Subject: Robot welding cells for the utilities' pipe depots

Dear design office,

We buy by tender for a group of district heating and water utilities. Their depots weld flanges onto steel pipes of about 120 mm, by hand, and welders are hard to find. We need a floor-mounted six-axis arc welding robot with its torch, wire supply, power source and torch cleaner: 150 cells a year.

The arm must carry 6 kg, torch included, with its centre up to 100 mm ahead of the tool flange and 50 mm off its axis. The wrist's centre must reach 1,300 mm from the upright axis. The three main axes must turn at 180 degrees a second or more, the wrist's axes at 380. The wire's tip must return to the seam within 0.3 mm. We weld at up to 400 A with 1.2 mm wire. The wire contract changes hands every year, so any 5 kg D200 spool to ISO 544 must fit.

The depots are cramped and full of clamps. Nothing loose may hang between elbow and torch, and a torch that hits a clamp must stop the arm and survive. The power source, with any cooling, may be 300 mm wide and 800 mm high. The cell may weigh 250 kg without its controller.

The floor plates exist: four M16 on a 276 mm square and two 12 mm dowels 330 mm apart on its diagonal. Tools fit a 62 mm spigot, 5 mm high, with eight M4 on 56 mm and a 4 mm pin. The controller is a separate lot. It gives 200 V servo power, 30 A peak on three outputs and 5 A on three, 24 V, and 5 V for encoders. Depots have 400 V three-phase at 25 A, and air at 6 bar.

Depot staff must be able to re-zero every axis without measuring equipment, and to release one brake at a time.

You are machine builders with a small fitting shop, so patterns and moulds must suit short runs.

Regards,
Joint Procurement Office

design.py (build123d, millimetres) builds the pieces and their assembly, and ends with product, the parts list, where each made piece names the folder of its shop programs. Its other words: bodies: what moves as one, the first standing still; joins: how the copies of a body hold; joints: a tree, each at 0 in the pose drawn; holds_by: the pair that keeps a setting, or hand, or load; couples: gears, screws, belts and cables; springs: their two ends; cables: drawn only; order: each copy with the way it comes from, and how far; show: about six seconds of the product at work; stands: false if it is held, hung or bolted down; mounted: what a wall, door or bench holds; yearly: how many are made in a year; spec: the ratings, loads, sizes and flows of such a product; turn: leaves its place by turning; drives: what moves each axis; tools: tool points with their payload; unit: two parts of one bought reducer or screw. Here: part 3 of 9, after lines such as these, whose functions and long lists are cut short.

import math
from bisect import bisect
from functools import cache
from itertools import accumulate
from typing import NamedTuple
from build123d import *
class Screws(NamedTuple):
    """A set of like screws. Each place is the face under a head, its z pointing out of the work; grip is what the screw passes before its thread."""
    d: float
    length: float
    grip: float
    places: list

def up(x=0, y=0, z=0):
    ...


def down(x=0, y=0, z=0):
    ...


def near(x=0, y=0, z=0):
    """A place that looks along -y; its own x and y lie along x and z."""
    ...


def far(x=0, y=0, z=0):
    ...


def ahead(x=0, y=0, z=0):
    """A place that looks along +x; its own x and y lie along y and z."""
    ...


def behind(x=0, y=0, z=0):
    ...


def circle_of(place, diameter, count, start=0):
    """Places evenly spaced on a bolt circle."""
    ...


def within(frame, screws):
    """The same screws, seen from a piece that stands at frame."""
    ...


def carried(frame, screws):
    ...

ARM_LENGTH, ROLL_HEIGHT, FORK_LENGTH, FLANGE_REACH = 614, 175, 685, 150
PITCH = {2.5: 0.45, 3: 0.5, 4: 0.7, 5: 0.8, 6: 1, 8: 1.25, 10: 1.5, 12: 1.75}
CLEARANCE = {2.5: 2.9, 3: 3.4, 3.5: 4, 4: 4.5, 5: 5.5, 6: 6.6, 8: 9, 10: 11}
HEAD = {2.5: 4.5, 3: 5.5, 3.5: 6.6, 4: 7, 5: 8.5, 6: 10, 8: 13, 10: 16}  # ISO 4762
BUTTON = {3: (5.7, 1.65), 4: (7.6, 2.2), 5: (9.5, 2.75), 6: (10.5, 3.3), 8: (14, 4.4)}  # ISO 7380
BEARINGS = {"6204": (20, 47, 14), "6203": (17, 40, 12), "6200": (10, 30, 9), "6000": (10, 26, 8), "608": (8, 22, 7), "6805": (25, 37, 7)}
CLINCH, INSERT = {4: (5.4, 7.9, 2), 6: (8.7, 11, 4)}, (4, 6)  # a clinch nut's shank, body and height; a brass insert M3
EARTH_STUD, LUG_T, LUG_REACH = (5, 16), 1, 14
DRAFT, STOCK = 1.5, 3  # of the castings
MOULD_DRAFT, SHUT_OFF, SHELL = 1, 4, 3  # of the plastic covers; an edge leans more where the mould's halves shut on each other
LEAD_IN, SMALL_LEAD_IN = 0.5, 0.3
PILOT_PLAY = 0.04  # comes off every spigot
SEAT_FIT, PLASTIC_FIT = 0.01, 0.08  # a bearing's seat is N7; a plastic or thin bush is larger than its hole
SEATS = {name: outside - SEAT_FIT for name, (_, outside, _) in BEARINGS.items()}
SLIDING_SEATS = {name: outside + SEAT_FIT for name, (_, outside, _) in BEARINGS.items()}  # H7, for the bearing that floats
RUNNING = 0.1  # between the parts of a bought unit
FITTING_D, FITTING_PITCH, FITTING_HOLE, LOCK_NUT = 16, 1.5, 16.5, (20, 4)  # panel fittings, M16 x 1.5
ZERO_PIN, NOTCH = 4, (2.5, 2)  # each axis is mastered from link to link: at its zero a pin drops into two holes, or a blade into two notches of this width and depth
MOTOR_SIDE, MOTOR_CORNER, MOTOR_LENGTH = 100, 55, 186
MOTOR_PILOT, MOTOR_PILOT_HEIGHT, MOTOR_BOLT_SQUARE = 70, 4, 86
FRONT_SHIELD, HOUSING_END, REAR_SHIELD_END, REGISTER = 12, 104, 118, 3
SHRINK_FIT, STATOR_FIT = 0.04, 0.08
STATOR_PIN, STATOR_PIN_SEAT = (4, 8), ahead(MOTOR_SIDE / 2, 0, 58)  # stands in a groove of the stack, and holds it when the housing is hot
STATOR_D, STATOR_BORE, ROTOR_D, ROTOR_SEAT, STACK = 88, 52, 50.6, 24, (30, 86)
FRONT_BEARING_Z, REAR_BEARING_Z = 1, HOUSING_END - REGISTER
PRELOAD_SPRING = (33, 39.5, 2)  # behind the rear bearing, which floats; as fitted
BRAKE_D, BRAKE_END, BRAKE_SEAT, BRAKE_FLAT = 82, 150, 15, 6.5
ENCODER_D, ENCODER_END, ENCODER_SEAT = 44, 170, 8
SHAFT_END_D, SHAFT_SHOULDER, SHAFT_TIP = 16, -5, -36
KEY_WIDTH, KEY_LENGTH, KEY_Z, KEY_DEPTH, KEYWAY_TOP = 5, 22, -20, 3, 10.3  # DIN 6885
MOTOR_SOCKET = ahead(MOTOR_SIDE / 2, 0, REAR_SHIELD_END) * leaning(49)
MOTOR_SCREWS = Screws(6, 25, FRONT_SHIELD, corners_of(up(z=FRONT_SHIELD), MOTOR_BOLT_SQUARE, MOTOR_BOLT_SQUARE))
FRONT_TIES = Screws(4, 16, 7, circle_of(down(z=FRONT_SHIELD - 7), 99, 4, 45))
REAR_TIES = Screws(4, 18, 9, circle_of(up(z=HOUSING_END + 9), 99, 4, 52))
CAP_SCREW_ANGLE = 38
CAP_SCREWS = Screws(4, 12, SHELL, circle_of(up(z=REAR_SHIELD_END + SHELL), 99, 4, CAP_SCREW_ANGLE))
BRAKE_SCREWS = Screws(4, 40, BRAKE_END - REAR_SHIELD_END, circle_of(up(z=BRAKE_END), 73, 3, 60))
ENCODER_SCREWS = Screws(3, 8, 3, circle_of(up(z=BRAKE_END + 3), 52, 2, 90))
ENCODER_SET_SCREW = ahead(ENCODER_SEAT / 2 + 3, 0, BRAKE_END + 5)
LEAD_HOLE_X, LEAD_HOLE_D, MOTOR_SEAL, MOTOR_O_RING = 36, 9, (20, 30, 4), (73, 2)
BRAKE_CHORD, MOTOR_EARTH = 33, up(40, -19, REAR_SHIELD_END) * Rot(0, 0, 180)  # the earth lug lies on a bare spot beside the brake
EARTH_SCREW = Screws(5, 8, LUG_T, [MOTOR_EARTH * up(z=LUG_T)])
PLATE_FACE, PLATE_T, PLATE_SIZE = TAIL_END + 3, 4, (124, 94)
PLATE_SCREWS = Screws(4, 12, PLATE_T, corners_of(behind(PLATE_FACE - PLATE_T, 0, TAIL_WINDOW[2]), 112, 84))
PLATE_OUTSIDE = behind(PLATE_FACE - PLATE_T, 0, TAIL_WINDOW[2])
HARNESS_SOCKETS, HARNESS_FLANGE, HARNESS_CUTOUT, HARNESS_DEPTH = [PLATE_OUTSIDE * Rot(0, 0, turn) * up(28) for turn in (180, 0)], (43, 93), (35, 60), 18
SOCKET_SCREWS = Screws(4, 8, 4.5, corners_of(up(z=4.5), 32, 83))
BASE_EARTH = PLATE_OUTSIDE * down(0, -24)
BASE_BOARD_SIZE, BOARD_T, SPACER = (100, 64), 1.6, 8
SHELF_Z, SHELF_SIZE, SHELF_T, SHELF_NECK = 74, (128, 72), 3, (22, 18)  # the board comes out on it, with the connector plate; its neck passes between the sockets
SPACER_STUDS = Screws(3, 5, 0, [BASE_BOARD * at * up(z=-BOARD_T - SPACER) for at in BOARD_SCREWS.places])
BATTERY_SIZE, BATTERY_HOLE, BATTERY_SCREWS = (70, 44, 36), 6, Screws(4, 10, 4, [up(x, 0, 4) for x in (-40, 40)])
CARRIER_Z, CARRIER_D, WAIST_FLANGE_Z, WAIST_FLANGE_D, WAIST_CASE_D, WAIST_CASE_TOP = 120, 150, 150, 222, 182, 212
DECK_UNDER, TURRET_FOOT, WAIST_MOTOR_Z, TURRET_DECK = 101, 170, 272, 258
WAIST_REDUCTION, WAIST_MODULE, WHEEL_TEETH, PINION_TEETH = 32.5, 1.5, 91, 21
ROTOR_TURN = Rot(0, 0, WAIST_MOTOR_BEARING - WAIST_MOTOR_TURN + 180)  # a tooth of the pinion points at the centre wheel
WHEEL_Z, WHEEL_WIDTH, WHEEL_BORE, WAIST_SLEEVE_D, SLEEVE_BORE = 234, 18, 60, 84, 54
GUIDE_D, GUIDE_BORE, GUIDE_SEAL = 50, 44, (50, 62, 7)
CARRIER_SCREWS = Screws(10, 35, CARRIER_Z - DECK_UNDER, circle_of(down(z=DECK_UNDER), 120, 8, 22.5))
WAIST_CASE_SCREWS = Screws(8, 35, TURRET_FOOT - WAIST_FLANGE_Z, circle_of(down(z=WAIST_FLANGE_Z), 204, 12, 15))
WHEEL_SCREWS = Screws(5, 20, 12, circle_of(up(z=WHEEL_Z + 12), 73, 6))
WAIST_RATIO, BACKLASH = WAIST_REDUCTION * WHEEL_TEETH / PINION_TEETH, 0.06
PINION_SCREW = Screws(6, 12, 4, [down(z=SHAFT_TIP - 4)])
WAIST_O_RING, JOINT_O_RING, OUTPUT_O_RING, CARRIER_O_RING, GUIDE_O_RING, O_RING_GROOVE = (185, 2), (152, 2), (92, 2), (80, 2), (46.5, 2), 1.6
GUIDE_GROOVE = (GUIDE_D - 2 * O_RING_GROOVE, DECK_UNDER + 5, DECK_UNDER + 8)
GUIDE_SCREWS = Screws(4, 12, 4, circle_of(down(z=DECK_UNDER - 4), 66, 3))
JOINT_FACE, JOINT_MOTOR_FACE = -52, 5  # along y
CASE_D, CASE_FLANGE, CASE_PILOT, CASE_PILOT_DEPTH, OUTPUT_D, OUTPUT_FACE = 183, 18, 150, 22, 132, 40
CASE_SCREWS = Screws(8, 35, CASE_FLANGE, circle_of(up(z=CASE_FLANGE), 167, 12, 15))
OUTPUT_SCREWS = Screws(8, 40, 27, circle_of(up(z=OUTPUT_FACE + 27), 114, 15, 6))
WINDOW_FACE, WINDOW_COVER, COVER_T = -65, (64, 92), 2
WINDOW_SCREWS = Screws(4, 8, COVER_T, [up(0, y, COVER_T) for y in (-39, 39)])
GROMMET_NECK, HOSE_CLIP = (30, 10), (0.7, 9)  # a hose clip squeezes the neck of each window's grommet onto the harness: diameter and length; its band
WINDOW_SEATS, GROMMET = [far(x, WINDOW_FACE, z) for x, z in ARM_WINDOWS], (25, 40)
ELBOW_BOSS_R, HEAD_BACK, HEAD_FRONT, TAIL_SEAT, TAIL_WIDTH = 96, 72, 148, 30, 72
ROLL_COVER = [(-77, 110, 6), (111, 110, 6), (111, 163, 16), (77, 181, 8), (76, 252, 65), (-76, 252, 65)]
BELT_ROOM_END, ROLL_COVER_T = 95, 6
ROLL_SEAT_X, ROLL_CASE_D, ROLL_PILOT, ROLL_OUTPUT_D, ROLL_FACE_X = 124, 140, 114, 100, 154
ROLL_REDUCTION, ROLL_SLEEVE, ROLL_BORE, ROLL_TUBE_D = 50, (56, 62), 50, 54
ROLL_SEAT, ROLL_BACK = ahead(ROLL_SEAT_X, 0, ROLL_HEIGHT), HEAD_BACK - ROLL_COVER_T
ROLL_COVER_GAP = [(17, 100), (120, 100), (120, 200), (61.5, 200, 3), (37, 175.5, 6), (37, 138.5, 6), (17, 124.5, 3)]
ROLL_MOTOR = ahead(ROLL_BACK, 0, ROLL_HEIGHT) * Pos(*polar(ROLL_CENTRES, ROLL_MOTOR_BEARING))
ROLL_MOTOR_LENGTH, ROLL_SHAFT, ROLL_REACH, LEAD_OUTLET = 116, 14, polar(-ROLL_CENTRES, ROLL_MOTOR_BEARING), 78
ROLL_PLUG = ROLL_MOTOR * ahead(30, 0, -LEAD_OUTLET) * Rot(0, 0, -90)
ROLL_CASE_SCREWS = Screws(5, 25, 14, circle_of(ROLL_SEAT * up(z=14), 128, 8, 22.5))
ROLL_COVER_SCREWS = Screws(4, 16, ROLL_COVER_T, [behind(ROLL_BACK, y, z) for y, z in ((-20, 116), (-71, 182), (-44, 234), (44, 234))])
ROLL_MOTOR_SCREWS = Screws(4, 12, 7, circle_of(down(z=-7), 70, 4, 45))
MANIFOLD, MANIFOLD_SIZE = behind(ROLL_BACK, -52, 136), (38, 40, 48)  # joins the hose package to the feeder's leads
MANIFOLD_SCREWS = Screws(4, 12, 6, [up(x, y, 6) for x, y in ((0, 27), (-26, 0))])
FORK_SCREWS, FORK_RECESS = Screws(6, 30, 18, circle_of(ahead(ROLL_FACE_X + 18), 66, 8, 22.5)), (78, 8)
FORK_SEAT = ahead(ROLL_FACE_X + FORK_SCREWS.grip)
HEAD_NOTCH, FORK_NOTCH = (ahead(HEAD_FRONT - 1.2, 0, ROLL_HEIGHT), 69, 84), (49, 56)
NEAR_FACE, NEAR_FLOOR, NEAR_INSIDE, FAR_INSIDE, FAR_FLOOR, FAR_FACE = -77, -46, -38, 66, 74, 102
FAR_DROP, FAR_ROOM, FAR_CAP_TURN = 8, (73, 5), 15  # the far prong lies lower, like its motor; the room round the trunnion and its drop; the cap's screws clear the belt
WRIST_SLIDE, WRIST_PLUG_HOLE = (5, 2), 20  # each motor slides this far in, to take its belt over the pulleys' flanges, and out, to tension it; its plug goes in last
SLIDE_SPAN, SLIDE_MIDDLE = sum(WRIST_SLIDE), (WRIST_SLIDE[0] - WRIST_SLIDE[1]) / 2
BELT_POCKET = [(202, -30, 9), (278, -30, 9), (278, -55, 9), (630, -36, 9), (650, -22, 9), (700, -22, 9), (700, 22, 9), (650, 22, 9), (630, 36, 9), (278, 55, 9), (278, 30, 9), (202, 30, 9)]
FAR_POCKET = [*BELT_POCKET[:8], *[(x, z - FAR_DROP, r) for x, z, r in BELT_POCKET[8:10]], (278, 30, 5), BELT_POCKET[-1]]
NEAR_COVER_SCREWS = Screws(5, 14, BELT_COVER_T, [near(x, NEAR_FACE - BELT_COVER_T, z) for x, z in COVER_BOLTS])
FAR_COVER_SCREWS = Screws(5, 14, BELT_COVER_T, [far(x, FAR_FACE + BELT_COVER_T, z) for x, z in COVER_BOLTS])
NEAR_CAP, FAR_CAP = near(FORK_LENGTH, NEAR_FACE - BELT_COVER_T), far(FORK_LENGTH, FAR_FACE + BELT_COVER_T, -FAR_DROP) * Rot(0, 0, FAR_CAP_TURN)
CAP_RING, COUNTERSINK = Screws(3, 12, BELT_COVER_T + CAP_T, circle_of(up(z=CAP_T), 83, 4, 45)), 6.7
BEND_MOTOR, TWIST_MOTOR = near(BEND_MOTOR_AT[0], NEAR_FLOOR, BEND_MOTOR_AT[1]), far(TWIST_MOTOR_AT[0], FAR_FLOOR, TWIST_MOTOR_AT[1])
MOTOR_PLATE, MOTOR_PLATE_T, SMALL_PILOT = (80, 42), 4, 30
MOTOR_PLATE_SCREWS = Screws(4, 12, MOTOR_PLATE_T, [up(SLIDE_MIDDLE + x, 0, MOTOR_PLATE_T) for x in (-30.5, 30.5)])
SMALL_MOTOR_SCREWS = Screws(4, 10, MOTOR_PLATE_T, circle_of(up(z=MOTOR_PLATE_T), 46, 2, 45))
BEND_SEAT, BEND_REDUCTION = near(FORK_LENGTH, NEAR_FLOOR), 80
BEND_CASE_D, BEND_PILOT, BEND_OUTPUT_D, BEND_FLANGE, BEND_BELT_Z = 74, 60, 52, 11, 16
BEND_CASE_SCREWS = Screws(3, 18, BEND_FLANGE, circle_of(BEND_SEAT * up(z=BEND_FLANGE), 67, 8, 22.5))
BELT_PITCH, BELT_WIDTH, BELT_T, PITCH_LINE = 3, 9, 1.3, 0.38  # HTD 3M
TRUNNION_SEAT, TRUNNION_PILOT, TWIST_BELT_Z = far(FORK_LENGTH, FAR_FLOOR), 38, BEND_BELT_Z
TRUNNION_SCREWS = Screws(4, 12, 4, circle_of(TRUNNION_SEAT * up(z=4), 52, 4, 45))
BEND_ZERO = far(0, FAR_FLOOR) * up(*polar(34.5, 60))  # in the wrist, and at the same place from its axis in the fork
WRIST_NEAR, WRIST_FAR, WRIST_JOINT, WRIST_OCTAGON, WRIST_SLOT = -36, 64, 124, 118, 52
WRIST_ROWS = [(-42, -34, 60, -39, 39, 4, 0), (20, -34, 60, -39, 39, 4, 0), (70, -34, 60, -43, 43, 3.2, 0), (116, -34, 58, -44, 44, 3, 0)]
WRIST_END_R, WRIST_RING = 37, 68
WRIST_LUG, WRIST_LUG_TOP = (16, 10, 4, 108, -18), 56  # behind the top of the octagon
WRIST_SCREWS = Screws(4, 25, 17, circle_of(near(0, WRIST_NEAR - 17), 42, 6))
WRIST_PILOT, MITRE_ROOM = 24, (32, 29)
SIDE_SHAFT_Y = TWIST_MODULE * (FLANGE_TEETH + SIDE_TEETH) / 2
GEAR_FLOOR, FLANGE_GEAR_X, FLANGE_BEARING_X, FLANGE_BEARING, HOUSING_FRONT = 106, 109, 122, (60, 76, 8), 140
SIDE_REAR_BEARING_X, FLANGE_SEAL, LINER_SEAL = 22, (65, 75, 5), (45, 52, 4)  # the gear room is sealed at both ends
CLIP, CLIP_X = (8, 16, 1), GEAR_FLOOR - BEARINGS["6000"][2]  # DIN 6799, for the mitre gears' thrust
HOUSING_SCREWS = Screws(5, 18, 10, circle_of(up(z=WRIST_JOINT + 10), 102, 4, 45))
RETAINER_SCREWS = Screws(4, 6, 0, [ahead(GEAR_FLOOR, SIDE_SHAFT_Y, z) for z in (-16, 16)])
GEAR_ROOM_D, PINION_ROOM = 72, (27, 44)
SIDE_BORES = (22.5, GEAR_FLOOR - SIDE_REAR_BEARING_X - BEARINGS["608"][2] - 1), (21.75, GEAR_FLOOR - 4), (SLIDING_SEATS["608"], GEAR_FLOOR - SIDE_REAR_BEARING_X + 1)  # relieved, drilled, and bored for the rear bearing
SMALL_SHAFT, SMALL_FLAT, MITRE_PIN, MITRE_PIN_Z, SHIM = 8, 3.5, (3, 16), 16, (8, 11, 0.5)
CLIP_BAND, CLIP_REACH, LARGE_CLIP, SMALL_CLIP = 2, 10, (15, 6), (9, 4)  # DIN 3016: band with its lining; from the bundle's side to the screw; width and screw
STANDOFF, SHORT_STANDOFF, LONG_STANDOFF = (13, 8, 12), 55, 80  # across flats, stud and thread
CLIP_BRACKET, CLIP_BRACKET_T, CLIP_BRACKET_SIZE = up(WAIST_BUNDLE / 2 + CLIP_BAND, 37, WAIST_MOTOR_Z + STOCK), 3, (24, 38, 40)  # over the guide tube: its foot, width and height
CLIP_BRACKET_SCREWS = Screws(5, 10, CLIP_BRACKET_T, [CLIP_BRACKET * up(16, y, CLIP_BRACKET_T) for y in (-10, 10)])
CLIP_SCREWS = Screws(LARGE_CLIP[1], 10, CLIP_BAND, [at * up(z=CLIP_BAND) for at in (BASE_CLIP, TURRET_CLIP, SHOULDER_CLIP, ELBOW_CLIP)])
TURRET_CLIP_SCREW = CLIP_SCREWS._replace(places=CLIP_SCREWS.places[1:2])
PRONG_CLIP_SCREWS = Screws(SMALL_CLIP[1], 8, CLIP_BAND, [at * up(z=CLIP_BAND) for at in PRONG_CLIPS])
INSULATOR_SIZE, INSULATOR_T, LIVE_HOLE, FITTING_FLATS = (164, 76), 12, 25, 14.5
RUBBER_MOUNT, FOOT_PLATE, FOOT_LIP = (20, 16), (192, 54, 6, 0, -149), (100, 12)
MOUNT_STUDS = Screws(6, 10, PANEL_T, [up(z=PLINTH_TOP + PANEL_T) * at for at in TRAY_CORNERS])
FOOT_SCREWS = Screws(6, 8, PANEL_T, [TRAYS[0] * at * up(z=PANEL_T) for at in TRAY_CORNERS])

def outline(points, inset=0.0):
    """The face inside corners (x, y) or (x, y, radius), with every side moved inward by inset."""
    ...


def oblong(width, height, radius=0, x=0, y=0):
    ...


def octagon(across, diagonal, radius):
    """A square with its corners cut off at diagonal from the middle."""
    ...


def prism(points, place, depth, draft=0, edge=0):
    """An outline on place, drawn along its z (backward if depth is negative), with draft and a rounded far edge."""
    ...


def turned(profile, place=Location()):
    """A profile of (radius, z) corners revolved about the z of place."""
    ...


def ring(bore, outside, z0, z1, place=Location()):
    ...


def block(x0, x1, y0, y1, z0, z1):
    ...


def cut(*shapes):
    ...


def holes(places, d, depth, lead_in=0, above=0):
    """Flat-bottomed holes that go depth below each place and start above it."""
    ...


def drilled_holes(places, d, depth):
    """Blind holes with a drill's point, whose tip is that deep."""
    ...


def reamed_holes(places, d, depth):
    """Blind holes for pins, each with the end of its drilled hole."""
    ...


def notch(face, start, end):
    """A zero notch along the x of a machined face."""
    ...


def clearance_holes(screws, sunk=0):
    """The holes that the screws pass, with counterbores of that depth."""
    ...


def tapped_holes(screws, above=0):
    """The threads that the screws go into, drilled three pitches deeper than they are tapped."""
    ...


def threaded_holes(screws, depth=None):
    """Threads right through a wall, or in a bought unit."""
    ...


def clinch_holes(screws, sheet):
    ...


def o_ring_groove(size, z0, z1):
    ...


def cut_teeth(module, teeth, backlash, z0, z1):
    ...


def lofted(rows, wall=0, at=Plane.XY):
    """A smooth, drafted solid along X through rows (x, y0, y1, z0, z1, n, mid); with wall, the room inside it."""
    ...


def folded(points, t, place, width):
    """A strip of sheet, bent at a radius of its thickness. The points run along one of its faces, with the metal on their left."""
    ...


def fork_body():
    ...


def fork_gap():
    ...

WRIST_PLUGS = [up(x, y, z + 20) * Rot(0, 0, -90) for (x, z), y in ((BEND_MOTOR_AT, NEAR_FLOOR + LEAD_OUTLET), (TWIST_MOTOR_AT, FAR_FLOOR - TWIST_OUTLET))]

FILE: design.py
def make_fork():
    with BuildPart() as fork:
        add(fork_body())
        cut(fork_gap())
        add(block(ROLL_FACE_X - 4, 800, NEAR_FACE, FAR_FACE, -100, 100), mode=Mode.INTERSECT)
        holes([behind(ROLL_FACE_X - 4)], ROLL_OUTPUT_D, 4, LEAD_IN)
        holes([behind(ROLL_FACE_X)], ROLL_BORE, 30)
        holes([FORK_SEAT], FORK_RECESS[0], 0, above=FORK_RECESS[1])
        clearance_holes(FORK_SCREWS)
        cut(prism(BELT_POCKET, near(y=NEAR_FLOOR), 40), prism(FAR_POCKET, near(y=FAR_FLOOR), -40))
        holes([BEND_SEAT], BEND_CASE_D + 1, 0, above=40)
        holes([up(z=-FAR_ROOM[1]) * TRUNNION_SEAT], FAR_ROOM[0], 0, above=40)
        holes([BEND_SEAT], BEND_PILOT, 9, LEAD_IN)
        holes([TRUNNION_SEAT], TRUNNION_PILOT, 9, LEAD_IN)
        for screws in (NEAR_COVER_SCREWS, FAR_COVER_SCREWS, carried(NEAR_CAP, CAP_RING), carried(FAR_CAP, CAP_RING), carried(BEND_MOTOR, MOTOR_PLATE_SCREWS), carried(TWIST_MOTOR, MOTOR_PLATE_SCREWS)):
            tapped_holes(screws)
        threaded_holes(BEND_CASE_SCREWS, 9)
        threaded_holes(TRUNNION_SCREWS, 9)
        holes([up(FORK_LENGTH) * BEND_ZERO], ZERO_PIN, FAR_FLOOR - FAR_INSIDE)
        cut(notch(behind(ROLL_FACE_X - 4) * Rot(0, 0, 180), *FORK_NOTCH))
        holes(WRIST_PLUGS, WRIST_PLUG_HOLE, 0, above=16)
        threaded_holes(PRONG_CLIP_SCREWS, FAR_FLOOR - FAR_INSIDE)
    return fork.part


def wrist_octagon(size, crest=0):
    corners = octagon(size, size / 2, 4)
    return [*corners[:1], (size / 2 + crest, 0), *corners[1:5], (-size / 2 - crest, 0), *corners[5:]] if crest else corners


@cache
def wrist_body():
    with BuildPart() as body:
        add(lofted(WRIST_ROWS))
        add(prism([(-WRIST_END_R, -WRIST_END_R + 3, WRIST_END_R - 1), (200, -70), (200, 70), (-WRIST_END_R, WRIST_END_R - 3, WRIST_END_R - 1)], near(y=80), 160), mode=Mode.INTERSECT)
        add([turned([(0, 0), (31, 0), (30, 12), (0, 12)], near(y=WRIST_NEAR + 12 - STOCK)), turned([(0, 0), (26, 0), (25, 16), (0, 16)], far(y=WRIST_FAR - 16 + STOCK))])
        loft([ahead(x) * outline(wrist_octagon(size, 0.6)) for x, size in ((100, 66), (104, 96), (113, WRIST_OCTAGON), (WRIST_JOINT + STOCK, WRIST_OCTAGON))], ruled=True)
        add(prism(oblong(*WRIST_LUG), up(), WRIST_LUG_TOP, DRAFT, 1.5))
        slot = [(-60, -WRIST_SLOT / 2), (WRIST_RING, -WRIST_SLOT / 2, 8), (WRIST_RING, WRIST_SLOT / 2, 8), (-60, WRIST_SLOT / 2)]
        cut(*[prism(slot, up(), depth, -1) for depth in (60, -60)])
    return body.part

def pinion_room():
    """Room for the side shaft's pinion and the screws that keep its bearing."""
    return prism(oblong(*PINION_ROOM, 8), ahead(GEAR_FLOOR, SIDE_SHAFT_Y), 30)


def make_wrist_body():
    with BuildPart() as wrist:
        add(wrist_body())
        cut(block(-40, 40, -50, WRIST_NEAR, -40, 40), block(-40, 40, WRIST_FAR, 80, -40, 40), block(WRIST_JOINT, 140, -70, 70, -70, 70))
        holes([ahead(GEAR_FLOOR)], GEAR_ROOM_D, 0, above=30)
        holes([ahead(FLANGE_BEARING_X)], FLANGE_BEARING[1], 0, above=5)
        cut(pinion_room())
        holes([ahead(GEAR_FLOOR)], ROLL_BORE, GEAR_FLOOR - WRIST_RING + 10)
        holes([ahead(GEAR_FLOOR)], *LINER_SEAL[1:], LEAD_IN)
        holes([ahead(GEAR_FLOOR, SIDE_SHAFT_Y)], SEATS["6000"], BEARINGS["6000"][2], SMALL_LEAD_IN)
        drilled_holes([ahead(GEAR_FLOOR, SIDE_SHAFT_Y)], SIDE_BORES[0][0], SIDE_BORES[0][1] + 0.3 * SIDE_BORES[0][0])  # its point leaves the rear seat's lead-in
        for bore in SIDE_BORES[1:]:
            holes([ahead(GEAR_FLOOR, SIDE_SHAFT_Y)], *bore)
        reamed_holes([BEND_ZERO * up(z=WRIST_FAR - FAR_FLOOR)], ZERO_PIN, 14)
        holes([far(y=WRIST_FAR)], SEATS["6805"], BEARINGS["6805"][2], LEAD_IN)
        holes([far(y=WRIST_FAR)], MITRE_ROOM[0], WRIST_FAR - MITRE_ROOM[1])
        holes([near(y=WRIST_NEAR)], WRIST_PILOT, 12, LEAD_IN)
        threaded_holes(WRIST_SCREWS, 12)
        tapped_holes(carried(ahead(), HOUSING_SCREWS))
        tapped_holes(RETAINER_SCREWS)
    return wrist.part

# ================================================================ Standard parts
def hex_socket(across, top, depth):
    cut(Solid.extrude(Pos(0, 0, top) * outline([polar(across / math.sqrt(3), 60 * k) for k in range(6)]), (0, 0, -depth)))


@cache
def make_cap_screw(d, length):
    """ISO 4762."""
    with BuildPart() as screw:
        add(turned([(0, -length), (d / 2 - 0.3, -length), (d / 2, 0.3 - length), (d / 2, 0), (HEAD[d] / 2, 0), (HEAD[d] / 2, 0.9 * d), (0.45 * HEAD[d], d), (0, d)]))
        hex_socket(round(0.8 * d), d, 0.55 * d)
    return screw.part


@cache
def make_button_screw(d, length):
    """ISO 7380; a pan-head tapping screw is drawn alike."""
    across, high = BUTTON.get(d, (HEAD[d], 2.9))
    with BuildPart() as screw:
        add(turned([(0, -length), (d / 2 - 0.3, -length), (d / 2, 0.3 - length), (d / 2, 0), (across / 2, 0), (across / 2, 0.15 * high), (0.42 * across, 0.55 * high), (0.24 * across, high), (0, high)]))
        hex_socket(0.55 * d, high, 0.6 * high)
    return screw.part


def make_countersunk_screw(d, length):
    """ISO 10642."""
    with BuildPart() as screw:
        add(turned([(0, -length), (d / 2 - 0.3, -length), (d / 2, 0.3 - length), (d / 2, (d - COUNTERSINK) / 2), (COUNTERSINK / 2, 0), (0, 0)]))
        hex_socket(2, 0, 1.1)
    return screw.part


@cache
def make_set_screw(d, length):
    """ISO 4026."""
    with BuildPart() as screw:
        add(turned([(0, -length), (0.38 * d, -length), (d / 2, 0.12 * d - length), (d / 2, 0), (0, 0)]))
        hex_socket(d / 2, 0, 0.4 * min(d, length))
    return screw.part


def make_ring(bore, outside, width):
    """A washer, a dowel, or a lip seal."""
    with BuildPart() as part:
        add(ring(bore, outside, 0, width))
    return part.part


def make_bearing_ring(size, outer, floats=False):
    """An outer ring that floats in its seat hangs on the row of balls, which is drawn as a rib in the inner ring's raceway."""
    bore, outside, width = size
    track = bore + 0.32 * (outside - bore)
    row, play = (track - 1.2, width / 2 - 0.75, width / 2 + 0.75), RUNNING / 2
    with BuildPart() as part:
        if outer:
            add(turned([(track / 2 + 0.28, 0), (outside / 2 - 0.3, 0), (outside / 2, 0.3), (outside / 2, width - 0.3), (outside / 2 - 0.3, width), (track / 2 + 0.28, width)]))
        else:
            add(ring(bore, track, 0, width))
        if floats and outer:
            add(ring(row[0] + 2 * play, track + 1, row[1] + play, row[2] - play))
        elif floats:
            cut(ring(row[0], track + 1, *row[1:]))
    return part.part


def make_crossed_roller_ring(outer):
    bore, outside, width = FLANGE_BEARING
    track, gap = (bore + outside) / 4, RUNNING / 2 * outer
    race = [(track + gap, 0), (track + gap, 2), (track + gap + 2, width / 2), (track + gap, width - 2), (track + gap, width)]
    with BuildPart() as part:
        add(turned([*race, (outside / 2, width), (outside / 2, 0)] if outer else [*race, (bore / 2 + 0.3, width), (bore / 2, width - 0.3), (bore / 2, 0)]))
    return part.part


def make_o_ring(bore, cord):
    with BuildPart() as part:
        Torus(bore / 2 + cord / 2, cord / 2)
    return part.part


def make_nut(d, across, high):
    with BuildPart() as nut:
        add(prism([polar(across / math.sqrt(3), 60 * k) for k in range(6)], up(), high))
        holes([up(z=high)], d, high)
    return nut.part


def make_lock_nut():
    """ISO 7040 M8, with its nylon ring."""
    with BuildPart() as nut:
        add([make_nut(8, 13, 6.8), ring(8, 12.2, 6.8, 9.2)])
    return nut.part


def make_hexagon_screw(length):
    """ISO 4017 M8."""
    with BuildPart() as screw:
        add([prism([polar(13 / math.sqrt(3), 60 * k) for k in range(6)], up(), 5.3), turned([(0, -length), (3.4, -length), (4, 0.6 - length), (4, 0), (0, 0)])])
    return screw.part


def make_clinch_nut(d):
    shank, body, high = CLINCH[d]
    with BuildPart() as nut:
        add([ring(d, shank, -0.9, 0), ring(d, body, 0, high)])
    return nut.part


def make_earth_lug():
    """A toothed ring terminal; its wire leaves along -y."""
    with BuildPart() as lug:
        add([ring(5.3, 9, 0, LUG_T), block(-1.5, 1.5, -9, -4, 0, LUG_T), ring(0, 4, 7, LUG_REACH, near(z=2))])
    return lug.part


def make_clip():
    groove, outside, thick = CLIP
    with BuildPart() as clip:
        add(ring(groove, outside, 0, thick))
        cut(block(0, outside, -0.42 * groove, 0.42 * groove, 0, thick))
    return clip.part


def make_fitting(outside, inside=(), bore=0, shank=10, flats=False, size=(FITTING_D, LOCK_NUT[0])):
    """A panel fitting on z = 0: a hexagon and steps (diameter, length) outside the panel, a threaded shank and more steps behind it."""
    d, across = size
    with BuildPart() as fitting:
        add(prism([polar(across / math.sqrt(3), 60 * k) for k in range(6)], up(), 5))
        for start, way, steps in ((5, 1, outside), (0, -1, [(d, shank), *inside])):
            for (step_d, length), z in zip(steps, accumulate([0, *(step[1] for step in steps)])):
                add(ring(0, step_d, start + way * z, start + way * (z + length)))
        if flats:
            with PolarLocations(0, 2):
                cut(block(FITTING_FLATS / 2, d, -d, d, -shank, 0))
        if bore:
            holes([up(z=200)], bore, 400)
    return fitting.part


def make_angled_plug(d, high, pin):
    """A keyed plug that goes pin deep into its socket; its cable leaves along -y."""
    with BuildPart() as plug:
        add([ring(0, d - 6, -pin, 1), turned([(0, 0), (d / 2, 0), (d / 2, high, 3), (0, high)])])
        add(ring(0, d - 4, 0, d, near(z=high - d / 2 - 1)))
    return plug.part


def make_rubber_mount():
    """A stud on z = 0, and a threaded socket in its other end."""
    d, high = RUBBER_MOUNT
    with BuildPart() as mount:
        add([ring(0, MOUNT_STUDS.d, -MOUNT_STUDS.length, 1), turned([(0, 0), (d / 2, 0), (d / 2, high, 1), (0, high)])])
        holes([up(z=high)], FOOT_SCREWS.d, 8)
    return mount.part


def make_spacer():
    """A male-female hexagon spacer, M3."""
    with BuildPart() as spacer:
        add([ring(0, 3, -SPACER_STUDS.length, 1), prism([polar(3.1, 60 * k) for k in range(6)], up(), SPACER)])
        holes([up(z=SPACER)], 3, 6)
    return spacer.part


def make_standoff(length):
    """A male-female hexagon pillar, M6."""
    across, stud, tapped = STANDOFF
    with BuildPart() as standoff:
        add([ring(0, CLIP_SCREWS.d, -stud, 1), prism([polar(across / math.sqrt(3), 60 * k) for k in range(6)], up(), length)])
        holes([up(z=length)], CLIP_SCREWS.d, tapped)
    return standoff.part


def clip_eye(bundle):
    """The middle of a clip's bundle; its z runs along the bundle."""
    return far(bundle / 2 + CLIP_REACH, 0, bundle / 2 + CLIP_BAND)


def make_cable_clip(bundle, width, screw):
    """A rubber-lined P-clip, as its screw closes it."""
    with BuildPart() as clip:
        add(ring(bundle, bundle + 2 * CLIP_BAND, -width / 2, width / 2, clip_eye(bundle)))
        add(prism([(-width / 2, -width / 2, 3), (bundle / 2 + CLIP_REACH, -width / 2), (bundle / 2 + CLIP_REACH, width / 2), (-width / 2, width / 2, 3)], up(), CLIP_BAND - 0.2))
        add(ring(0, width - 1, 0, CLIP_BAND))
        holes([up(z=CLIP_BAND)], CLEARANCE[screw], CLIP_BAND)
    return clip.part


def make_hose_clip():
    """A worm-drive clip, DIN 3017."""
    band, width = HOSE_CLIP
    with BuildPart() as clip:
        add([ring(GROMMET_NECK[0], GROMMET_NECK[0] + 2 * band, 0, width), ring(0, 8, -9, 9, ahead(0, GROMMET_NECK[0] / 2 + 4.3, width / 2))])
    return clip.part


def make_board(size, screws):
    with BuildPart() as board:
        add(prism(oblong(*size, 3), up(), BOARD_T))
        holes(screws.places, screws.d + 0.2, BOARD_T)
    return board.part


# ================================================================ Main servo motor
MOTOR_OUTLINE = octagon(MOTOR_SIDE, MOTOR_CORNER, 4)


def make_front_shield():
    with BuildPart() as shield:
        add(prism(oblong(MOTOR_SIDE, MOTOR_SIDE, 7), up(), FRONT_SHIELD))
        add(ring(0, MOTOR_PILOT - PILOT_PLAY, -MOTOR_PILOT_HEIGHT, 0))
        add(ring(0, STATOR_D - PILOT_PLAY, FRONT_SHIELD, FRONT_SHIELD + REGISTER))
        holes([up(z=FRONT_SHIELD + REGISTER)], SEATS["6204"], FRONT_SHIELD + REGISTER - FRONT_BEARING_Z, LEAD_IN)
        holes([down(z=-MOTOR_PILOT_HEIGHT)], MOTOR_SEAL[1], 10, LEAD_IN)
        cut(o_ring_groove(MOTOR_O_RING, 0, O_RING_GROOVE))
        clearance_holes(MOTOR_SCREWS)
        clearance_holes(FRONT_TIES, 6)
    return shield.part


def make_motor_housing():
    with BuildPart() as housing:
        add(prism(MOTOR_OUTLINE, up(z=FRONT_SHIELD), HOUSING_END - FRONT_SHIELD))
        holes([up(z=HOUSING_END)], STATOR_D, HOUSING_END, LEAD_IN)
        tapped_holes(FRONT_TIES)
        tapped_holes(REAR_TIES)
        holes([STATOR_PIN_SEAT], *STATOR_PIN)
    return housing.part


def make_rear_shield():
    with BuildPart() as shield:
        add(prism(MOTOR_OUTLINE, up(z=HOUSING_END), REAR_SHIELD_END - HOUSING_END))
        add(ring(0, STATOR_D - PILOT_PLAY, REAR_BEARING_Z, HOUSING_END))
        holes([down(z=REAR_BEARING_Z)], SLIDING_SEATS["6203"], BEARINGS["6203"][2] + PRELOAD_SPRING[2], LEAD_IN)
        holes([up(z=REAR_SHIELD_END)], 28, 10)
        holes([up(LEAD_HOLE_X, 0, REAR_SHIELD_END)], LEAD_HOLE_D, 20)
        clearance_holes(REAR_TIES, 6)
        threaded_holes(CAP_SCREWS, REAR_SHIELD_END - HOUSING_END)
        tapped_holes(BRAKE_SCREWS)
        tapped_holes(EARTH_SCREW)
    return shield.part


def cap_form(inset):
    """The encoder cap's outside, or the room in it, with a flute for each screw."""
    height = MOTOR_LENGTH - REAR_SHIELD_END - inset
    with BuildPart() as form:
        add(prism(octagon(MOTOR_SIDE - 2 * inset, MOTOR_CORNER - inset, 6 - inset), up(z=REAR_SHIELD_END), height, MOULD_DRAFT, 4 - inset))
        with PolarLocations(0, 4, CAP_SCREW_ANGLE):
            cut(prism(oblong(30, 8.6 + 1.6 * inset, 4 + 0.8 * inset, 60 - 0.8 * inset), up(z=REAR_SHIELD_END + SHELL - inset), 70, -MOULD_DRAFT))
    return form.part


def make_motor_cap():
    with BuildPart() as cap:
        add(cap_form(0))
        cut(cap_form(SHELL))
        clearance_holes(CAP_SCREWS)
        holes([MOTOR_SOCKET], FITTING_HOLE, SHELL + 1)
    return cap.part


def chamfered(steps, size=LEAD_IN):
    """The profile of a shaft from steps (diameter, from, to), with a chamfer on each outer corner."""
    points = [(0, steps[0][1])]
    for k, (d, z0, z1) in enumerate(steps):
        points += [(d / 2 - size, z0), (d / 2, z0 + size)] if not k or steps[k - 1][0] < d - 2 * size else [(d / 2, z0)]
        points += [(d / 2, z1 - size), (d / 2 - size, z1)] if k == len(steps) - 1 or steps[k + 1][0] < d - 2 * size else [(d / 2, z1)]
    return [*points, (0, steps[-1][2])]


MOTOR_SHAFT = [(SHAFT_END_D - 0.02, SHAFT_TIP, SHAFT_SHOULDER), (BEARINGS["6204"][0], SHAFT_SHOULDER, FRONT_BEARING_Z + BEARINGS["6204"][2]), (27, FRONT_BEARING_Z + BEARINGS["6204"][2], STACK[0]),
               (ROTOR_SEAT, *STACK), (22, STACK[1], REAR_BEARING_Z), (BEARINGS["6203"][0], REAR_BEARING_Z, REAR_SHIELD_END), (BRAKE_SEAT, REAR_SHIELD_END, 134), (ENCODER_SEAT, 134, ENCODER_END - 6)]


def key_shape(x0, x1):
    return prism(oblong(KEY_WIDTH, KEY_LENGTH, KEY_WIDTH / 2), ahead(x0, 0, KEY_Z), x1 - x0)


def brake_flat():
    return block(BRAKE_FLAT, 12, -12, 12, REAR_SHIELD_END + 1, 135)


def make_motor_shaft():
    with BuildPart() as shaft:
        add(turned(chamfered(MOTOR_SHAFT)))
        cut(key_shape(SHAFT_END_D / 2 - KEY_DEPTH, 12), brake_flat())
        tapped_holes(PINION_SCREW)
    return shaft.part


def make_key():
    with BuildPart() as key:
        add(key_shape(SHAFT_END_D / 2 - KEY_DEPTH, SHAFT_END_D / 2 - KEY_DEPTH + KEY_WIDTH))
    return key.part


def keyed_bore(z0, z1):
    cut(ring(0, SHAFT_END_D, z0, z1), block(0, KEYWAY_TOP, -KEY_WIDTH / 2, KEY_WIDTH / 2, z0, z1))


def make_stator():
    with BuildPart() as stator:
        add(ring(STATOR_BORE, STATOR_D + STATOR_FIT, *STACK))
        with PolarLocations(0, 12):
            cut(block(STATOR_BORE / 2 - 1, STATOR_BORE / 2 + 3, -1.5, 1.5, *STACK))  # slot openings
        cut(block(MOTOR_SIDE / 2 - STATOR_PIN[1] - 0.3, STATOR_D, -STATOR_PIN[0] / 2, STATOR_PIN[0] / 2, *STACK))
        for z0, z1 in ((STACK[0] - 11, STACK[0]), (STACK[1], STACK[1] + 9)):
            add(turned([(30, z0, 3 * (z0 < STACK[0]) + 0.5), (41, z0, 3 * (z0 < STACK[0]) + 0.5), (41, z1, 3 * (z0 > STACK[0]) + 0.5), (30, z1, 3 * (z0 > STACK[0]) + 0.5)]))  # end windings
    return stator.part


def make_rotor():
    with BuildPart() as rotor:
        add(ring(ROTOR_SEAT - SHRINK_FIT, ROTOR_D, *STACK))
        with PolarLocations(0, 10):
            cut(block(ROTOR_D / 2 - 3, ROTOR_D, -1, 1, *STACK))  # between the magnets
    return rotor.part


def make_brake():
    with BuildPart() as brake:
        add(ring(26, BRAKE_D, REAR_SHIELD_END, BRAKE_END))
        cut(ring(0, 61, REAR_SHIELD_END + 4 - RUNNING, REAR_SHIELD_END + 10 + RUNNING))
        cut(ring(BRAKE_D - 3, BRAKE_D + 2, REAR_SHIELD_END + 4, REAR_SHIELD_END + 14))
        clearance_holes(BRAKE_SCREWS)
        cut(block(BRAKE_CHORD, BRAKE_D, -BRAKE_D, BRAKE_D, REAR_SHIELD_END, BRAKE_END))  # room for the leads
        threaded_holes(ENCODER_SCREWS)
    return brake.part


def make_brake_disc():
    with BuildPart() as disc:
        add([ring(0, 60, REAR_SHIELD_END + 4, REAR_SHIELD_END + 10), ring(0, 24, REAR_SHIELD_END + 2, 133)])
        cut(ring(0, BRAKE_SEAT, REAR_SHIELD_END, 134) - brake_flat())
    return disc.part


def make_encoder():
    with BuildPart() as encoder:
        add([ring(0, 60, BRAKE_END, BRAKE_END + ENCODER_SCREWS.grip), ring(0, ENCODER_D, BRAKE_END, ENCODER_END)])
        cut(ring(0, 15, BRAKE_END, ENCODER_END - 4), ring(0, 37, BRAKE_END + 7 - RUNNING, BRAKE_END + 9 + RUNNING))
        clearance_holes(ENCODER_SCREWS)
        holes([ROTOR_TURN * ENCODER_SET_SCREW], 3.2, 1, above=ENCODER_D / 2)
    return encoder.part


def make_encoder_disc():
    with BuildPart() as disc:
        add([ring(ENCODER_SEAT, 14, BRAKE_END + 1, ENCODER_END - 7), ring(ENCODER_SEAT, 36, BRAKE_END + 7, BRAKE_END + 9)])
        holes([ENCODER_SET_SCREW], 3, 4, above=1)
    return disc.part


def make_motor_socket():
    with BuildPart() as socket:
        add(make_fitting([(20, 9)]))
        holes([up(z=14)], 16, 10)
    return socket.part


# ================================================================ Base fittings
def make_connector_plate():
    with BuildPart() as plate:
        add(prism(oblong(*PLATE_SIZE, 6), PLATE_OUTSIDE, -PLATE_T))
        cut(*[prism(oblong(*HARNESS_CUTOUT, 2), at, -PLATE_T) for at in HARNESS_SOCKETS])
        holes([BASE_EARTH * down()], EARTH_STUD[0], PLATE_T)
        clearance_holes(PLATE_SCREWS)
        for at in HARNESS_SOCKETS:
            threaded_holes(carried(at, SOCKET_SCREWS))
    return plate.part


def make_board_shelf():
    (length, width), (neck, narrow) = SHELF_SIZE, SHELF_NECK
    half = [(0, narrow / 2), (neck, narrow / 2, 3), (neck, width / 2, 3), (length, width / 2, 3)]
    with BuildPart() as shelf:
        add(prism([*half, *[(x, -y, *radius) for x, y, *radius in half[::-1]]], up(PLATE_FACE, 0, SHELF_Z), SHELF_T))
        threaded_holes(SPACER_STUDS)
    return shelf.part


def make_battery_box():
    width, height, depth = BATTERY_SIZE
    with BuildPart() as box:
        add([prism(oblong(width, height, 4), up(), depth, 0, 2), prism(oblong(width + 20, 14, 5), up(), BATTERY_SCREWS.grip)])
        cut(prism(oblong(width + 2, height + 2), up(z=depth - 8), 0.6) - prism(oblong(width - 1.2, height - 1.2, 3.4), up(z=depth - 8), 0.6))  # the lid's seam
        clearance_holes(BATTERY_SCREWS)
    return box.part


def make_harness_socket():
    """Two modules of six power contacts, and one of 25 signal contacts between them. The lever lies on +x."""
    (width, height), floor, top = HARNESS_CUTOUT, 10, 29
    with BuildPart() as socket:
        add(prism(oblong(*HARNESS_FLANGE, 5), up(), SOCKET_SCREWS.grip))
        add([prism(oblong(HARNESS_FLANGE[0], height + 13, 4), up(), top), prism(oblong(width - 1, height - 1, 2), up(), -HARNESS_DEPTH)])
        add([prism([(-4, 10, 3), (34, 4, 2), (34, 14, 2), (-4, 24, 3)], near(y=y + 0.6), 1.2) for y in (-height / 2 - 7, height / 2 + 7)])
        add(ring(0, 7, -height / 2 - 7, height / 2 + 7, near(30, 0, 9)))
        cut(prism(oblong(width + 1, height + 6, 2), up(z=floor), top))
        with Locations(up(0, -18, floor), up(0, 18, floor)), GridLocations(9, 7, 3, 2):
            add(ring(0, 2.5, 0, 10))
        with Locations(up(z=floor)), GridLocations(5, 2.6, 5, 5):
            add(ring(0, 1, 0, 8))
        clearance_holes(SOCKET_SCREWS)
    return socket.part


GUIDE_TUBE = [(GUIDE_BORE / 2 + 1, DECK_UNDER - 4), (39.5, DECK_UNDER - 4), (40, DECK_UNDER - 3.5), (40, DECK_UNDER), ((GUIDE_D - PILOT_PLAY) / 2, DECK_UNDER), ((GUIDE_D - PILOT_PLAY) / 2, WAIST_MOTOR_Z + 6),
              (GUIDE_D / 2 - 1, WAIST_MOTOR_Z + 8), (GUIDE_BORE / 2 + 1, WAIST_MOTOR_Z + 8), (GUIDE_BORE / 2, WAIST_MOTOR_Z + 7), (GUIDE_BORE / 2, DECK_UNDER - 3)]


def make_guide_tube():
    with BuildPart() as tube:
        add(turned(GUIDE_TUBE))
        cut(ring(GUIDE_GROOVE[0], GUIDE_D + 1, *GUIDE_GROOVE[1:]))
        clearance_holes(GUIDE_SCREWS)
    return tube.part


# ================================================================ Reducers. Each is bought as a unit; its cranks, discs, pins and rollers stay undrawn.
def bearing_line(radius, z0, z1, gap=0):
    """The line between a reducer's rings, with the step of its main bearings."""
    third = (z1 - z0) / 3
    return [(radius + gap, z0), (radius + gap, z0 + third - gap), (radius + 4 + gap, z0 + third - gap), (radius + 4 + gap, z1 - third + gap), (radius + gap, z1 - third + gap), (radius + gap, z1)]


def make_waist_carrier():
    radius = (CARRIER_D - PILOT_PLAY) / 2
    with BuildPart() as carrier:
        add(turned([(SLEEVE_BORE / 2, CARRIER_Z), (radius - 1, CARRIER_Z), (radius, CARRIER_Z + 1), *bearing_line(radius, CARRIER_Z + 8, WAIST_CASE_TOP),
                    *bearing_line(WAIST_SLEEVE_D / 2, CARRIER_Z + 20, WAIST_CASE_TOP, RUNNING)[::-1], (SLEEVE_BORE / 2, CARRIER_Z + 20)]))
        threaded_holes(CARRIER_SCREWS)
        cut(o_ring_groove(CARRIER_O_RING, CARRIER_Z, CARRIER_Z + O_RING_GROOVE))
    return carrier.part


def make_waist_case():
    pilot = (WAIST_CASE_D - 3 * PILOT_PLAY) / 2
    with BuildPart() as case:
        add(turned([*bearing_line((CARRIER_D - PILOT_PLAY) / 2, CARRIER_Z + 8, WAIST_CASE_TOP, RUNNING), (pilot - 6, WAIST_CASE_TOP), (pilot - 6, 196), (pilot, 192), (pilot, TURRET_FOOT),
                    (WAIST_FLANGE_D / 2, TURRET_FOOT), (WAIST_FLANGE_D / 2, WAIST_FLANGE_Z), (pilot, WAIST_FLANGE_Z), (pilot, CARRIER_Z + 8)]))
        cut(o_ring_groove(WAIST_O_RING, TURRET_FOOT - O_RING_GROOVE, TURRET_FOOT))
        clearance_holes(WAIST_CASE_SCREWS)
    return case.part


def make_waist_sleeve():
    with BuildPart() as sleeve:
        add(turned([(SLEEVE_BORE / 2, CARRIER_Z + 21), (WAIST_SLEEVE_D / 2, CARRIER_Z + 21), *bearing_line(WAIST_SLEEVE_D / 2, CARRIER_Z + 20, WAIST_CASE_TOP)[1:-1], (WAIST_SLEEVE_D / 2, WHEEL_Z),
                    ((WHEEL_BORE - PILOT_PLAY) / 2, WHEEL_Z), ((WHEEL_BORE - PILOT_PLAY) / 2, WHEEL_Z + 4), (SLEEVE_BORE / 2, WHEEL_Z + 4)]))
        threaded_holes(WHEEL_SCREWS)
    return sleeve.part


def gear_blank(bore, module, teeth, z0, z1):
    tip = module * (teeth / 2 + 1)
    return [(bore / 2, z0 + LEAD_IN), (bore / 2 + LEAD_IN, z0), (tip, z0), (tip, z1), (bore / 2 + LEAD_IN, z1), (bore / 2, z1 - LEAD_IN)]


WHEEL_BLANK = gear_blank(WHEEL_BORE, WAIST_MODULE, WHEEL_TEETH, WHEEL_Z, WHEEL_Z + WHEEL_WIDTH)
PINION_BLANK = gear_blank(SHAFT_END_D, WAIST_MODULE, PINION_TEETH, SHAFT_TIP - 1, SHAFT_SHOULDER)


def make_centre_wheel():
    with BuildPart() as wheel:
        add(turned(WHEEL_BLANK))
        clearance_holes(WHEEL_SCREWS, WHEEL_WIDTH)
        cut_teeth(WAIST_MODULE, WHEEL_TEETH, BACKLASH, WHEEL_Z, WHEEL_Z + WHEEL_WIDTH)
    return wheel.part


def make_waist_pinion():
    with BuildPart() as pinion:
        add(turned(PINION_BLANK))
        keyed_bore(SHAFT_TIP - 1, SHAFT_SHOULDER)
        cut_teeth(WAIST_MODULE, PINION_TEETH, BACKLASH, SHAFT_TIP - 1, SHAFT_SHOULDER)
    return pinion.part


def make_joint_case():
    pilot, inside = (CASE_PILOT - PILOT_PLAY) / 2, (OUTPUT_D - PILOT_PLAY) / 2
    with BuildPart() as case:
        add(turned([*bearing_line(inside, -CASE_PILOT_DEPTH, 33, RUNNING), (pilot - 1, 33), (pilot - 1, CASE_FLANGE), (CASE_D / 2, CASE_FLANGE), (CASE_D / 2, 0), (pilot, 0), (pilot, 1 - CASE_PILOT_DEPTH), (pilot - 1, -CASE_PILOT_DEPTH)]))
        cut(o_ring_groove(JOINT_O_RING, 0, O_RING_GROOVE))
        clearance_holes(CASE_SCREWS)
    return case.part


INPUT_GEAR_D, INPUT_GEAR_END, INPUT_GEAR_ROOM = 28, -70, 3  # in the motor's frame; the room beyond its end
INPUT_GEAR_SCREW = Screws(6, 35, 27, [down(z=SHAFT_TIP - 27)])


def make_joint_output():
    radius, deepest = (OUTPUT_D - PILOT_PLAY) / 2, JOINT_FACE - JOINT_MOTOR_FACE - INPUT_GEAR_END + INPUT_GEAR_ROOM
    with BuildPart() as output:
        add(turned([(INPUT_GEAR_D / 2 + RUNNING / 2, -CASE_PILOT_DEPTH), *bearing_line(radius, -CASE_PILOT_DEPTH, 33)[:-1], (radius, OUTPUT_FACE - 1), (radius - 1, OUTPUT_FACE), (0, OUTPUT_FACE), (0, deepest), (INPUT_GEAR_D / 2 + RUNNING / 2, deepest)]))
        cut(o_ring_groove(OUTPUT_O_RING, OUTPUT_FACE - O_RING_GROOVE, OUTPUT_FACE))
        holes(circle_of(up(z=OUTPUT_FACE), 56, 2), 8, OUTPUT_FACE + CASE_PILOT_DEPTH)  # the grease's way through the cranks
        threaded_holes(OUTPUT_SCREWS)
    return output.part


def make_joint_input():
    """It is bolted to the motor's shaft, and goes into the reducer with the motor."""
    with BuildPart() as gear:
        add(turned(chamfered([(INPUT_GEAR_D, INPUT_GEAR_END, SHAFT_SHOULDER)], 1)))
        keyed_bore(SHAFT_TIP - 2, SHAFT_SHOULDER)
        clearance_holes(INPUT_GEAR_SCREW, 8)
    return gear.part


ROLL_FRONT, ROLL_REAR, TUBE_COLLAR = ROLL_FACE_X - ROLL_SEAT_X, BELT_ROOM_END + 1 - ROLL_SEAT_X, (57, 2)


def make_roll_case():
    pilot = (ROLL_PILOT - PILOT_PLAY) / 2
    with BuildPart() as case:
        add(turned([*bearing_line(ROLL_OUTPUT_D / 2, -14, 20, RUNNING), (ROLL_CASE_D / 2, 20), (ROLL_CASE_D / 2, 0), (pilot, 0), (pilot, ROLL_REAR + 1), (pilot - 1, ROLL_REAR), (ROLL_SLEEVE[1] / 2 + RUNNING, ROLL_REAR), (ROLL_SLEEVE[1] / 2 + RUNNING, -20), (44, -20), (44, -14)]))
        clearance_holes(within(ROLL_SEAT, ROLL_CASE_SCREWS), 7)
    return case.part

def make_roll_output():
    radius = (ROLL_OUTPUT_D - PILOT_PLAY) / 2
    with BuildPart() as output:
        add(turned([(ROLL_TUBE_D / 2, -10), (radius, -10), *bearing_line(radius, -14, 20)[1:-1], (radius, ROLL_FRONT - 1), (radius - 1, ROLL_FRONT), (ROLL_TUBE_D / 2, ROLL_FRONT)]))
        holes([up(z=ROLL_FRONT)], TUBE_COLLAR[0] + 0.4, TUBE_COLLAR[1])
        threaded_holes(within(ahead(ROLL_SEAT_X), FORK_SCREWS))
    return output.part


def make_roll_input():
    with BuildPart() as sleeve:
        add([ring(*ROLL_SLEEVE, HEAD_BACK + 2 - ROLL_SEAT_X, -11), ring(ROLL_SLEEVE[0], 86, -20 + RUNNING, -10 - RUNNING)])
    return sleeve.part


ROLL_TUBE = [(ROLL_BORE / 2, ROLL_BACK - ROLL_SEAT_X + 0.5), (ROLL_BORE / 2 + 0.5, ROLL_BACK - ROLL_SEAT_X), (ROLL_TUBE_D / 2 - 0.5, ROLL_BACK - ROLL_SEAT_X), ((ROLL_TUBE_D + PLASTIC_FIT) / 2, ROLL_BACK - ROLL_SEAT_X + 1),
             ((ROLL_TUBE_D + PLASTIC_FIT) / 2, ROLL_FRONT - TUBE_COLLAR[1]), (TUBE_COLLAR[0] / 2, ROLL_FRONT - TUBE_COLLAR[1]), (TUBE_COLLAR[0] / 2, ROLL_FRONT), (ROLL_BORE / 2, ROLL_FRONT)]


def make_roll_tube():
    """Keeps the cables off the fast input sleeve; the fork traps its collar."""
    with BuildPart() as tube:
        add(turned(ROLL_TUBE))
    return tube.part


BEND_FACE = NEAR_FLOOR - WRIST_NEAR


def make_bend_case():
    pilot = (BEND_PILOT - PILOT_PLAY) / 2
    with BuildPart() as case:
        add(turned([(BEND_OUTPUT_D / 2 + RUNNING, -7), *[(r - 2 * (r > BEND_OUTPUT_D / 2 + 1), z) for r, z in bearing_line(BEND_OUTPUT_D / 2, -7, BEND_FLANGE, RUNNING)[1:]], (BEND_CASE_D / 2, BEND_FLANGE), (BEND_CASE_D / 2, 0), (pilot, 0), (pilot, -7)]))
        clearance_holes(within(BEND_SEAT, BEND_CASE_SCREWS))
    return case.part


def make_bend_output():
    pilot = (WRIST_PILOT - PILOT_PLAY) / 2
    with BuildPart() as output:
        add(turned([(0, BEND_FACE - 2), (pilot, BEND_FACE - 2), (pilot, BEND_FACE), (BEND_OUTPUT_D / 2, BEND_FACE), *[(r - 2 * (r > BEND_OUTPUT_D / 2 + 1), z) for r, z in bearing_line(BEND_OUTPUT_D / 2, -7, BEND_FLANGE)[1:]],
                    *bearing_line(10, -6, BEND_FLANGE, RUNNING)[::-1], (0, -6)]))
        clearance_holes(within(near(y=NEAR_FLOOR), WRIST_SCREWS), 5)
    return output.part


def shaft_flat(z0, z1, flat=SMALL_FLAT):
    return block(flat, 12, -8, 8, z0, z1)


def make_bend_input():
    with BuildPart() as shaft:
        add(turned([(0, -5), (10, -5), *bearing_line(10, -6, BEND_FLANGE)[1:], (SMALL_SHAFT / 2, BEND_FLANGE), (SMALL_SHAFT / 2, BEND_BELT_Z + BELT_WIDTH + 2), (0, BEND_BELT_Z + BELT_WIDTH + 2)]))
        cut(shaft_flat(BEND_FLANGE + 2, 40))
    return shaft.part


# ================================================================ Small servo motors, bought with brake and encoder; z = 0 on the mounting face, the shaft along +z
def make_servo_case(side, length, pilot, shaft, screws, through):
    with BuildPart() as case:
        add([prism(oblong(side, side, 4), up(), -7), prism(octagon(side, side * 0.51, 2), up(), -length, 0, 1), ring(0, pilot - 0.1, 0, 2.5)])
        for z in (-0.5 * length, 22 - length):
            cut(ring(side - 3, 2 * side, z, z + 1))  # joints between stator, brake and encoder
        cut(ring(0, shaft + RUNNING, -0.5 * length, 3), ring(0, side / 2 + 1, -0.45 * length - RUNNING, -10 + RUNNING))
        if through:
            clearance_holes(screws)
        else:
            threaded_holes(screws)
    return case.part


def make_roll_motor():
    with BuildPart() as case:
        add(make_servo_case(60, ROLL_MOTOR_LENGTH, 50, ROLL_SHAFT, ROLL_MOTOR_SCREWS, True))
        holes([ROLL_MOTOR.inverse() * ROLL_PLUG], 10, 6)
    return case.part


def make_wrist_motor(length, outlet, plug_side):
    with BuildPart() as case:
        add(make_servo_case(40, length, SMALL_PILOT, SMALL_SHAFT, SMALL_MOTOR_SCREWS, False))
        holes([up(z=-outlet) * Rot(-90 * plug_side, 0, 0) * up(z=20)], 10, 6)
    return case.part


def make_servo_rotor(side, length, shaft, reach):
    with BuildPart() as rotor:
        add([ring(0, shaft, 1 - 0.5 * length, reach), ring(0, side / 2, -0.45 * length, -10)])
        cut(shaft_flat(5, reach, shaft / 2 - 0.5))
    return rotor.part


def make_motor_plate():
    """Its slots let the motor slide in to take the belt, and out to tension it."""
    with BuildPart() as plate:
        with BuildSketch():
            RectangleRounded(*MOTOR_PLATE, 7)
            Circle(SMALL_PILOT / 2 + 0.15, mode=Mode.SUBTRACT)
            with Locations([(at.position.X - SLIDE_MIDDLE, 0) for at in MOTOR_PLATE_SCREWS.places]):
                SlotOverall(SLIDE_SPAN + CLEARANCE[4], CLEARANCE[4], mode=Mode.SUBTRACT)
        extrude(amount=MOTOR_PLATE_T)
        clearance_holes(SMALL_MOTOR_SCREWS)
    return plate.part


# ================================================================ Belt drives
def pulley_radius(teeth):
    return teeth * BELT_PITCH / 2 / math.pi - PITCH_LINE


def make_pulley(teeth, bore, screw, boss=0):
    """A flanged HTD 3M pulley; the belt lies from z = 0. Its set screw stands on +x."""
    radius = pulley_radius(teeth)
    with BuildPart() as pulley:
        with BuildSketch(Plane.XY.offset(-0.5)):
            Circle(radius)
            with PolarLocations(radius - 0.25, teeth):
                Circle(0.95, mode=Mode.SUBTRACT)
        extrude(amount=BELT_WIDTH + 1)
        add([ring(0, 2 * radius + 3, z, z + 1) for z in (-1.5, BELT_WIDTH + 0.5)])
        if boss:
            add(ring(0, 10.4, -boss, 0))
        holes([up(z=20)], bore, 40)
        holes([ahead(radius + 2, 0, BELT_WIDTH / 2)], screw, radius + 2 - bore / 2 + 1)
    return pulley.part


def pulley_thread(teeth, bore, screw):
    return [{"male": False, "d": screw, "pitch": PITCH[screw], "from": [pulley_radius(teeth) - 1.2, 0, BELT_WIDTH / 2], "to": [bore / 2, 0, BELT_WIDTH / 2]}]


def make_belt(pulleys, reach):
    """Round the motor's pulley at the origin and the driven one at reach."""
    (small, large), centres = (pulley_radius(teeth) for teeth in pulleys), math.hypot(*reach)
    slant, way = math.degrees(math.asin((large - small) / centres)), math.degrees(math.atan2(reach[1], reach[0]))

    def loop(more):
        spot = lambda centre, r, angle: Vector(*centre) + Vector(*polar(r + more, way + angle))
        a, b, c, d = spot((0, 0), small, 90 + slant), spot((0, 0), small, -90 - slant), spot(reach, large, -90 - slant), spot(reach, large, 90 + slant)
        return Wire([Edge.make_three_point_arc(a, spot((0, 0), small, 180), b), Edge.make_line(b, c), Edge.make_three_point_arc(c, spot(reach, large, 0), d), Edge.make_line(d, a)])

    with BuildPart() as belt:
        extrude(Face(loop(BELT_T), [loop(0)]), BELT_WIDTH, (0, 0, 1))
    return belt.part


# ================================================================ Covers
def make_window_cover():
    with BuildPart() as cover:
        add(prism(oblong(*WINDOW_COVER, 10), up(), COVER_T))
        holes([up(z=COVER_T)], GROMMET[1], COVER_T)
        clearance_holes(WINDOW_SCREWS)
    return cover.part


def make_grommet(size, sheet):
    inside, seat = size[0] / 2, size[1] / 2
    with BuildPart() as grommet:
        add(turned([(inside, -1.5), (seat + 0.8, -1.5), (seat + 0.8, 0), (seat, 0), (seat, sheet), (seat + 3, sheet), (seat + 3, sheet + 2, 1), (inside, sheet + 2, 1)]))
    return grommet.part


def make_window_grommet():
    """Its neck points into the arm."""
    with BuildPart() as grommet:
        add([make_grommet(GROMMET, COVER_T), ring(GROMMET[0], GROMMET_NECK[0], -1.5 - GROMMET_NECK[1], 0)])
    return grommet.part


def make_clip_bracket():
    """Holds the harness over the middle of the waist."""
    foot, width, height = CLIP_BRACKET_SIZE
    with BuildPart() as bracket:
        add(folded([(0, height), (0, 0), (foot, 0)], CLIP_BRACKET_T, CLIP_BRACKET * near(), width))
        clearance_holes(CLIP_BRACKET_SCREWS)
        clinch_holes(TURRET_CLIP_SCREW, CLIP_BRACKET_T)
    return bracket.part


def make_roll_cover():
    """It goes on when the belt is tensioned."""
    with BuildPart() as cover:
        add(prism(ROLL_COVER, ahead(ROLL_BACK), ROLL_COVER_T))
        cut(prism(ROLL_COVER_GAP, ahead(ROLL_BACK), ROLL_COVER_T))
        holes([ahead(HEAD_BACK, 0, ROLL_HEIGHT)], ROLL_TUBE_D + 1, ROLL_COVER_T)
        clearance_holes(ROLL_COVER_SCREWS)
        threaded_holes(carried(MANIFOLD, MANIFOLD_SCREWS))
    return cover.part
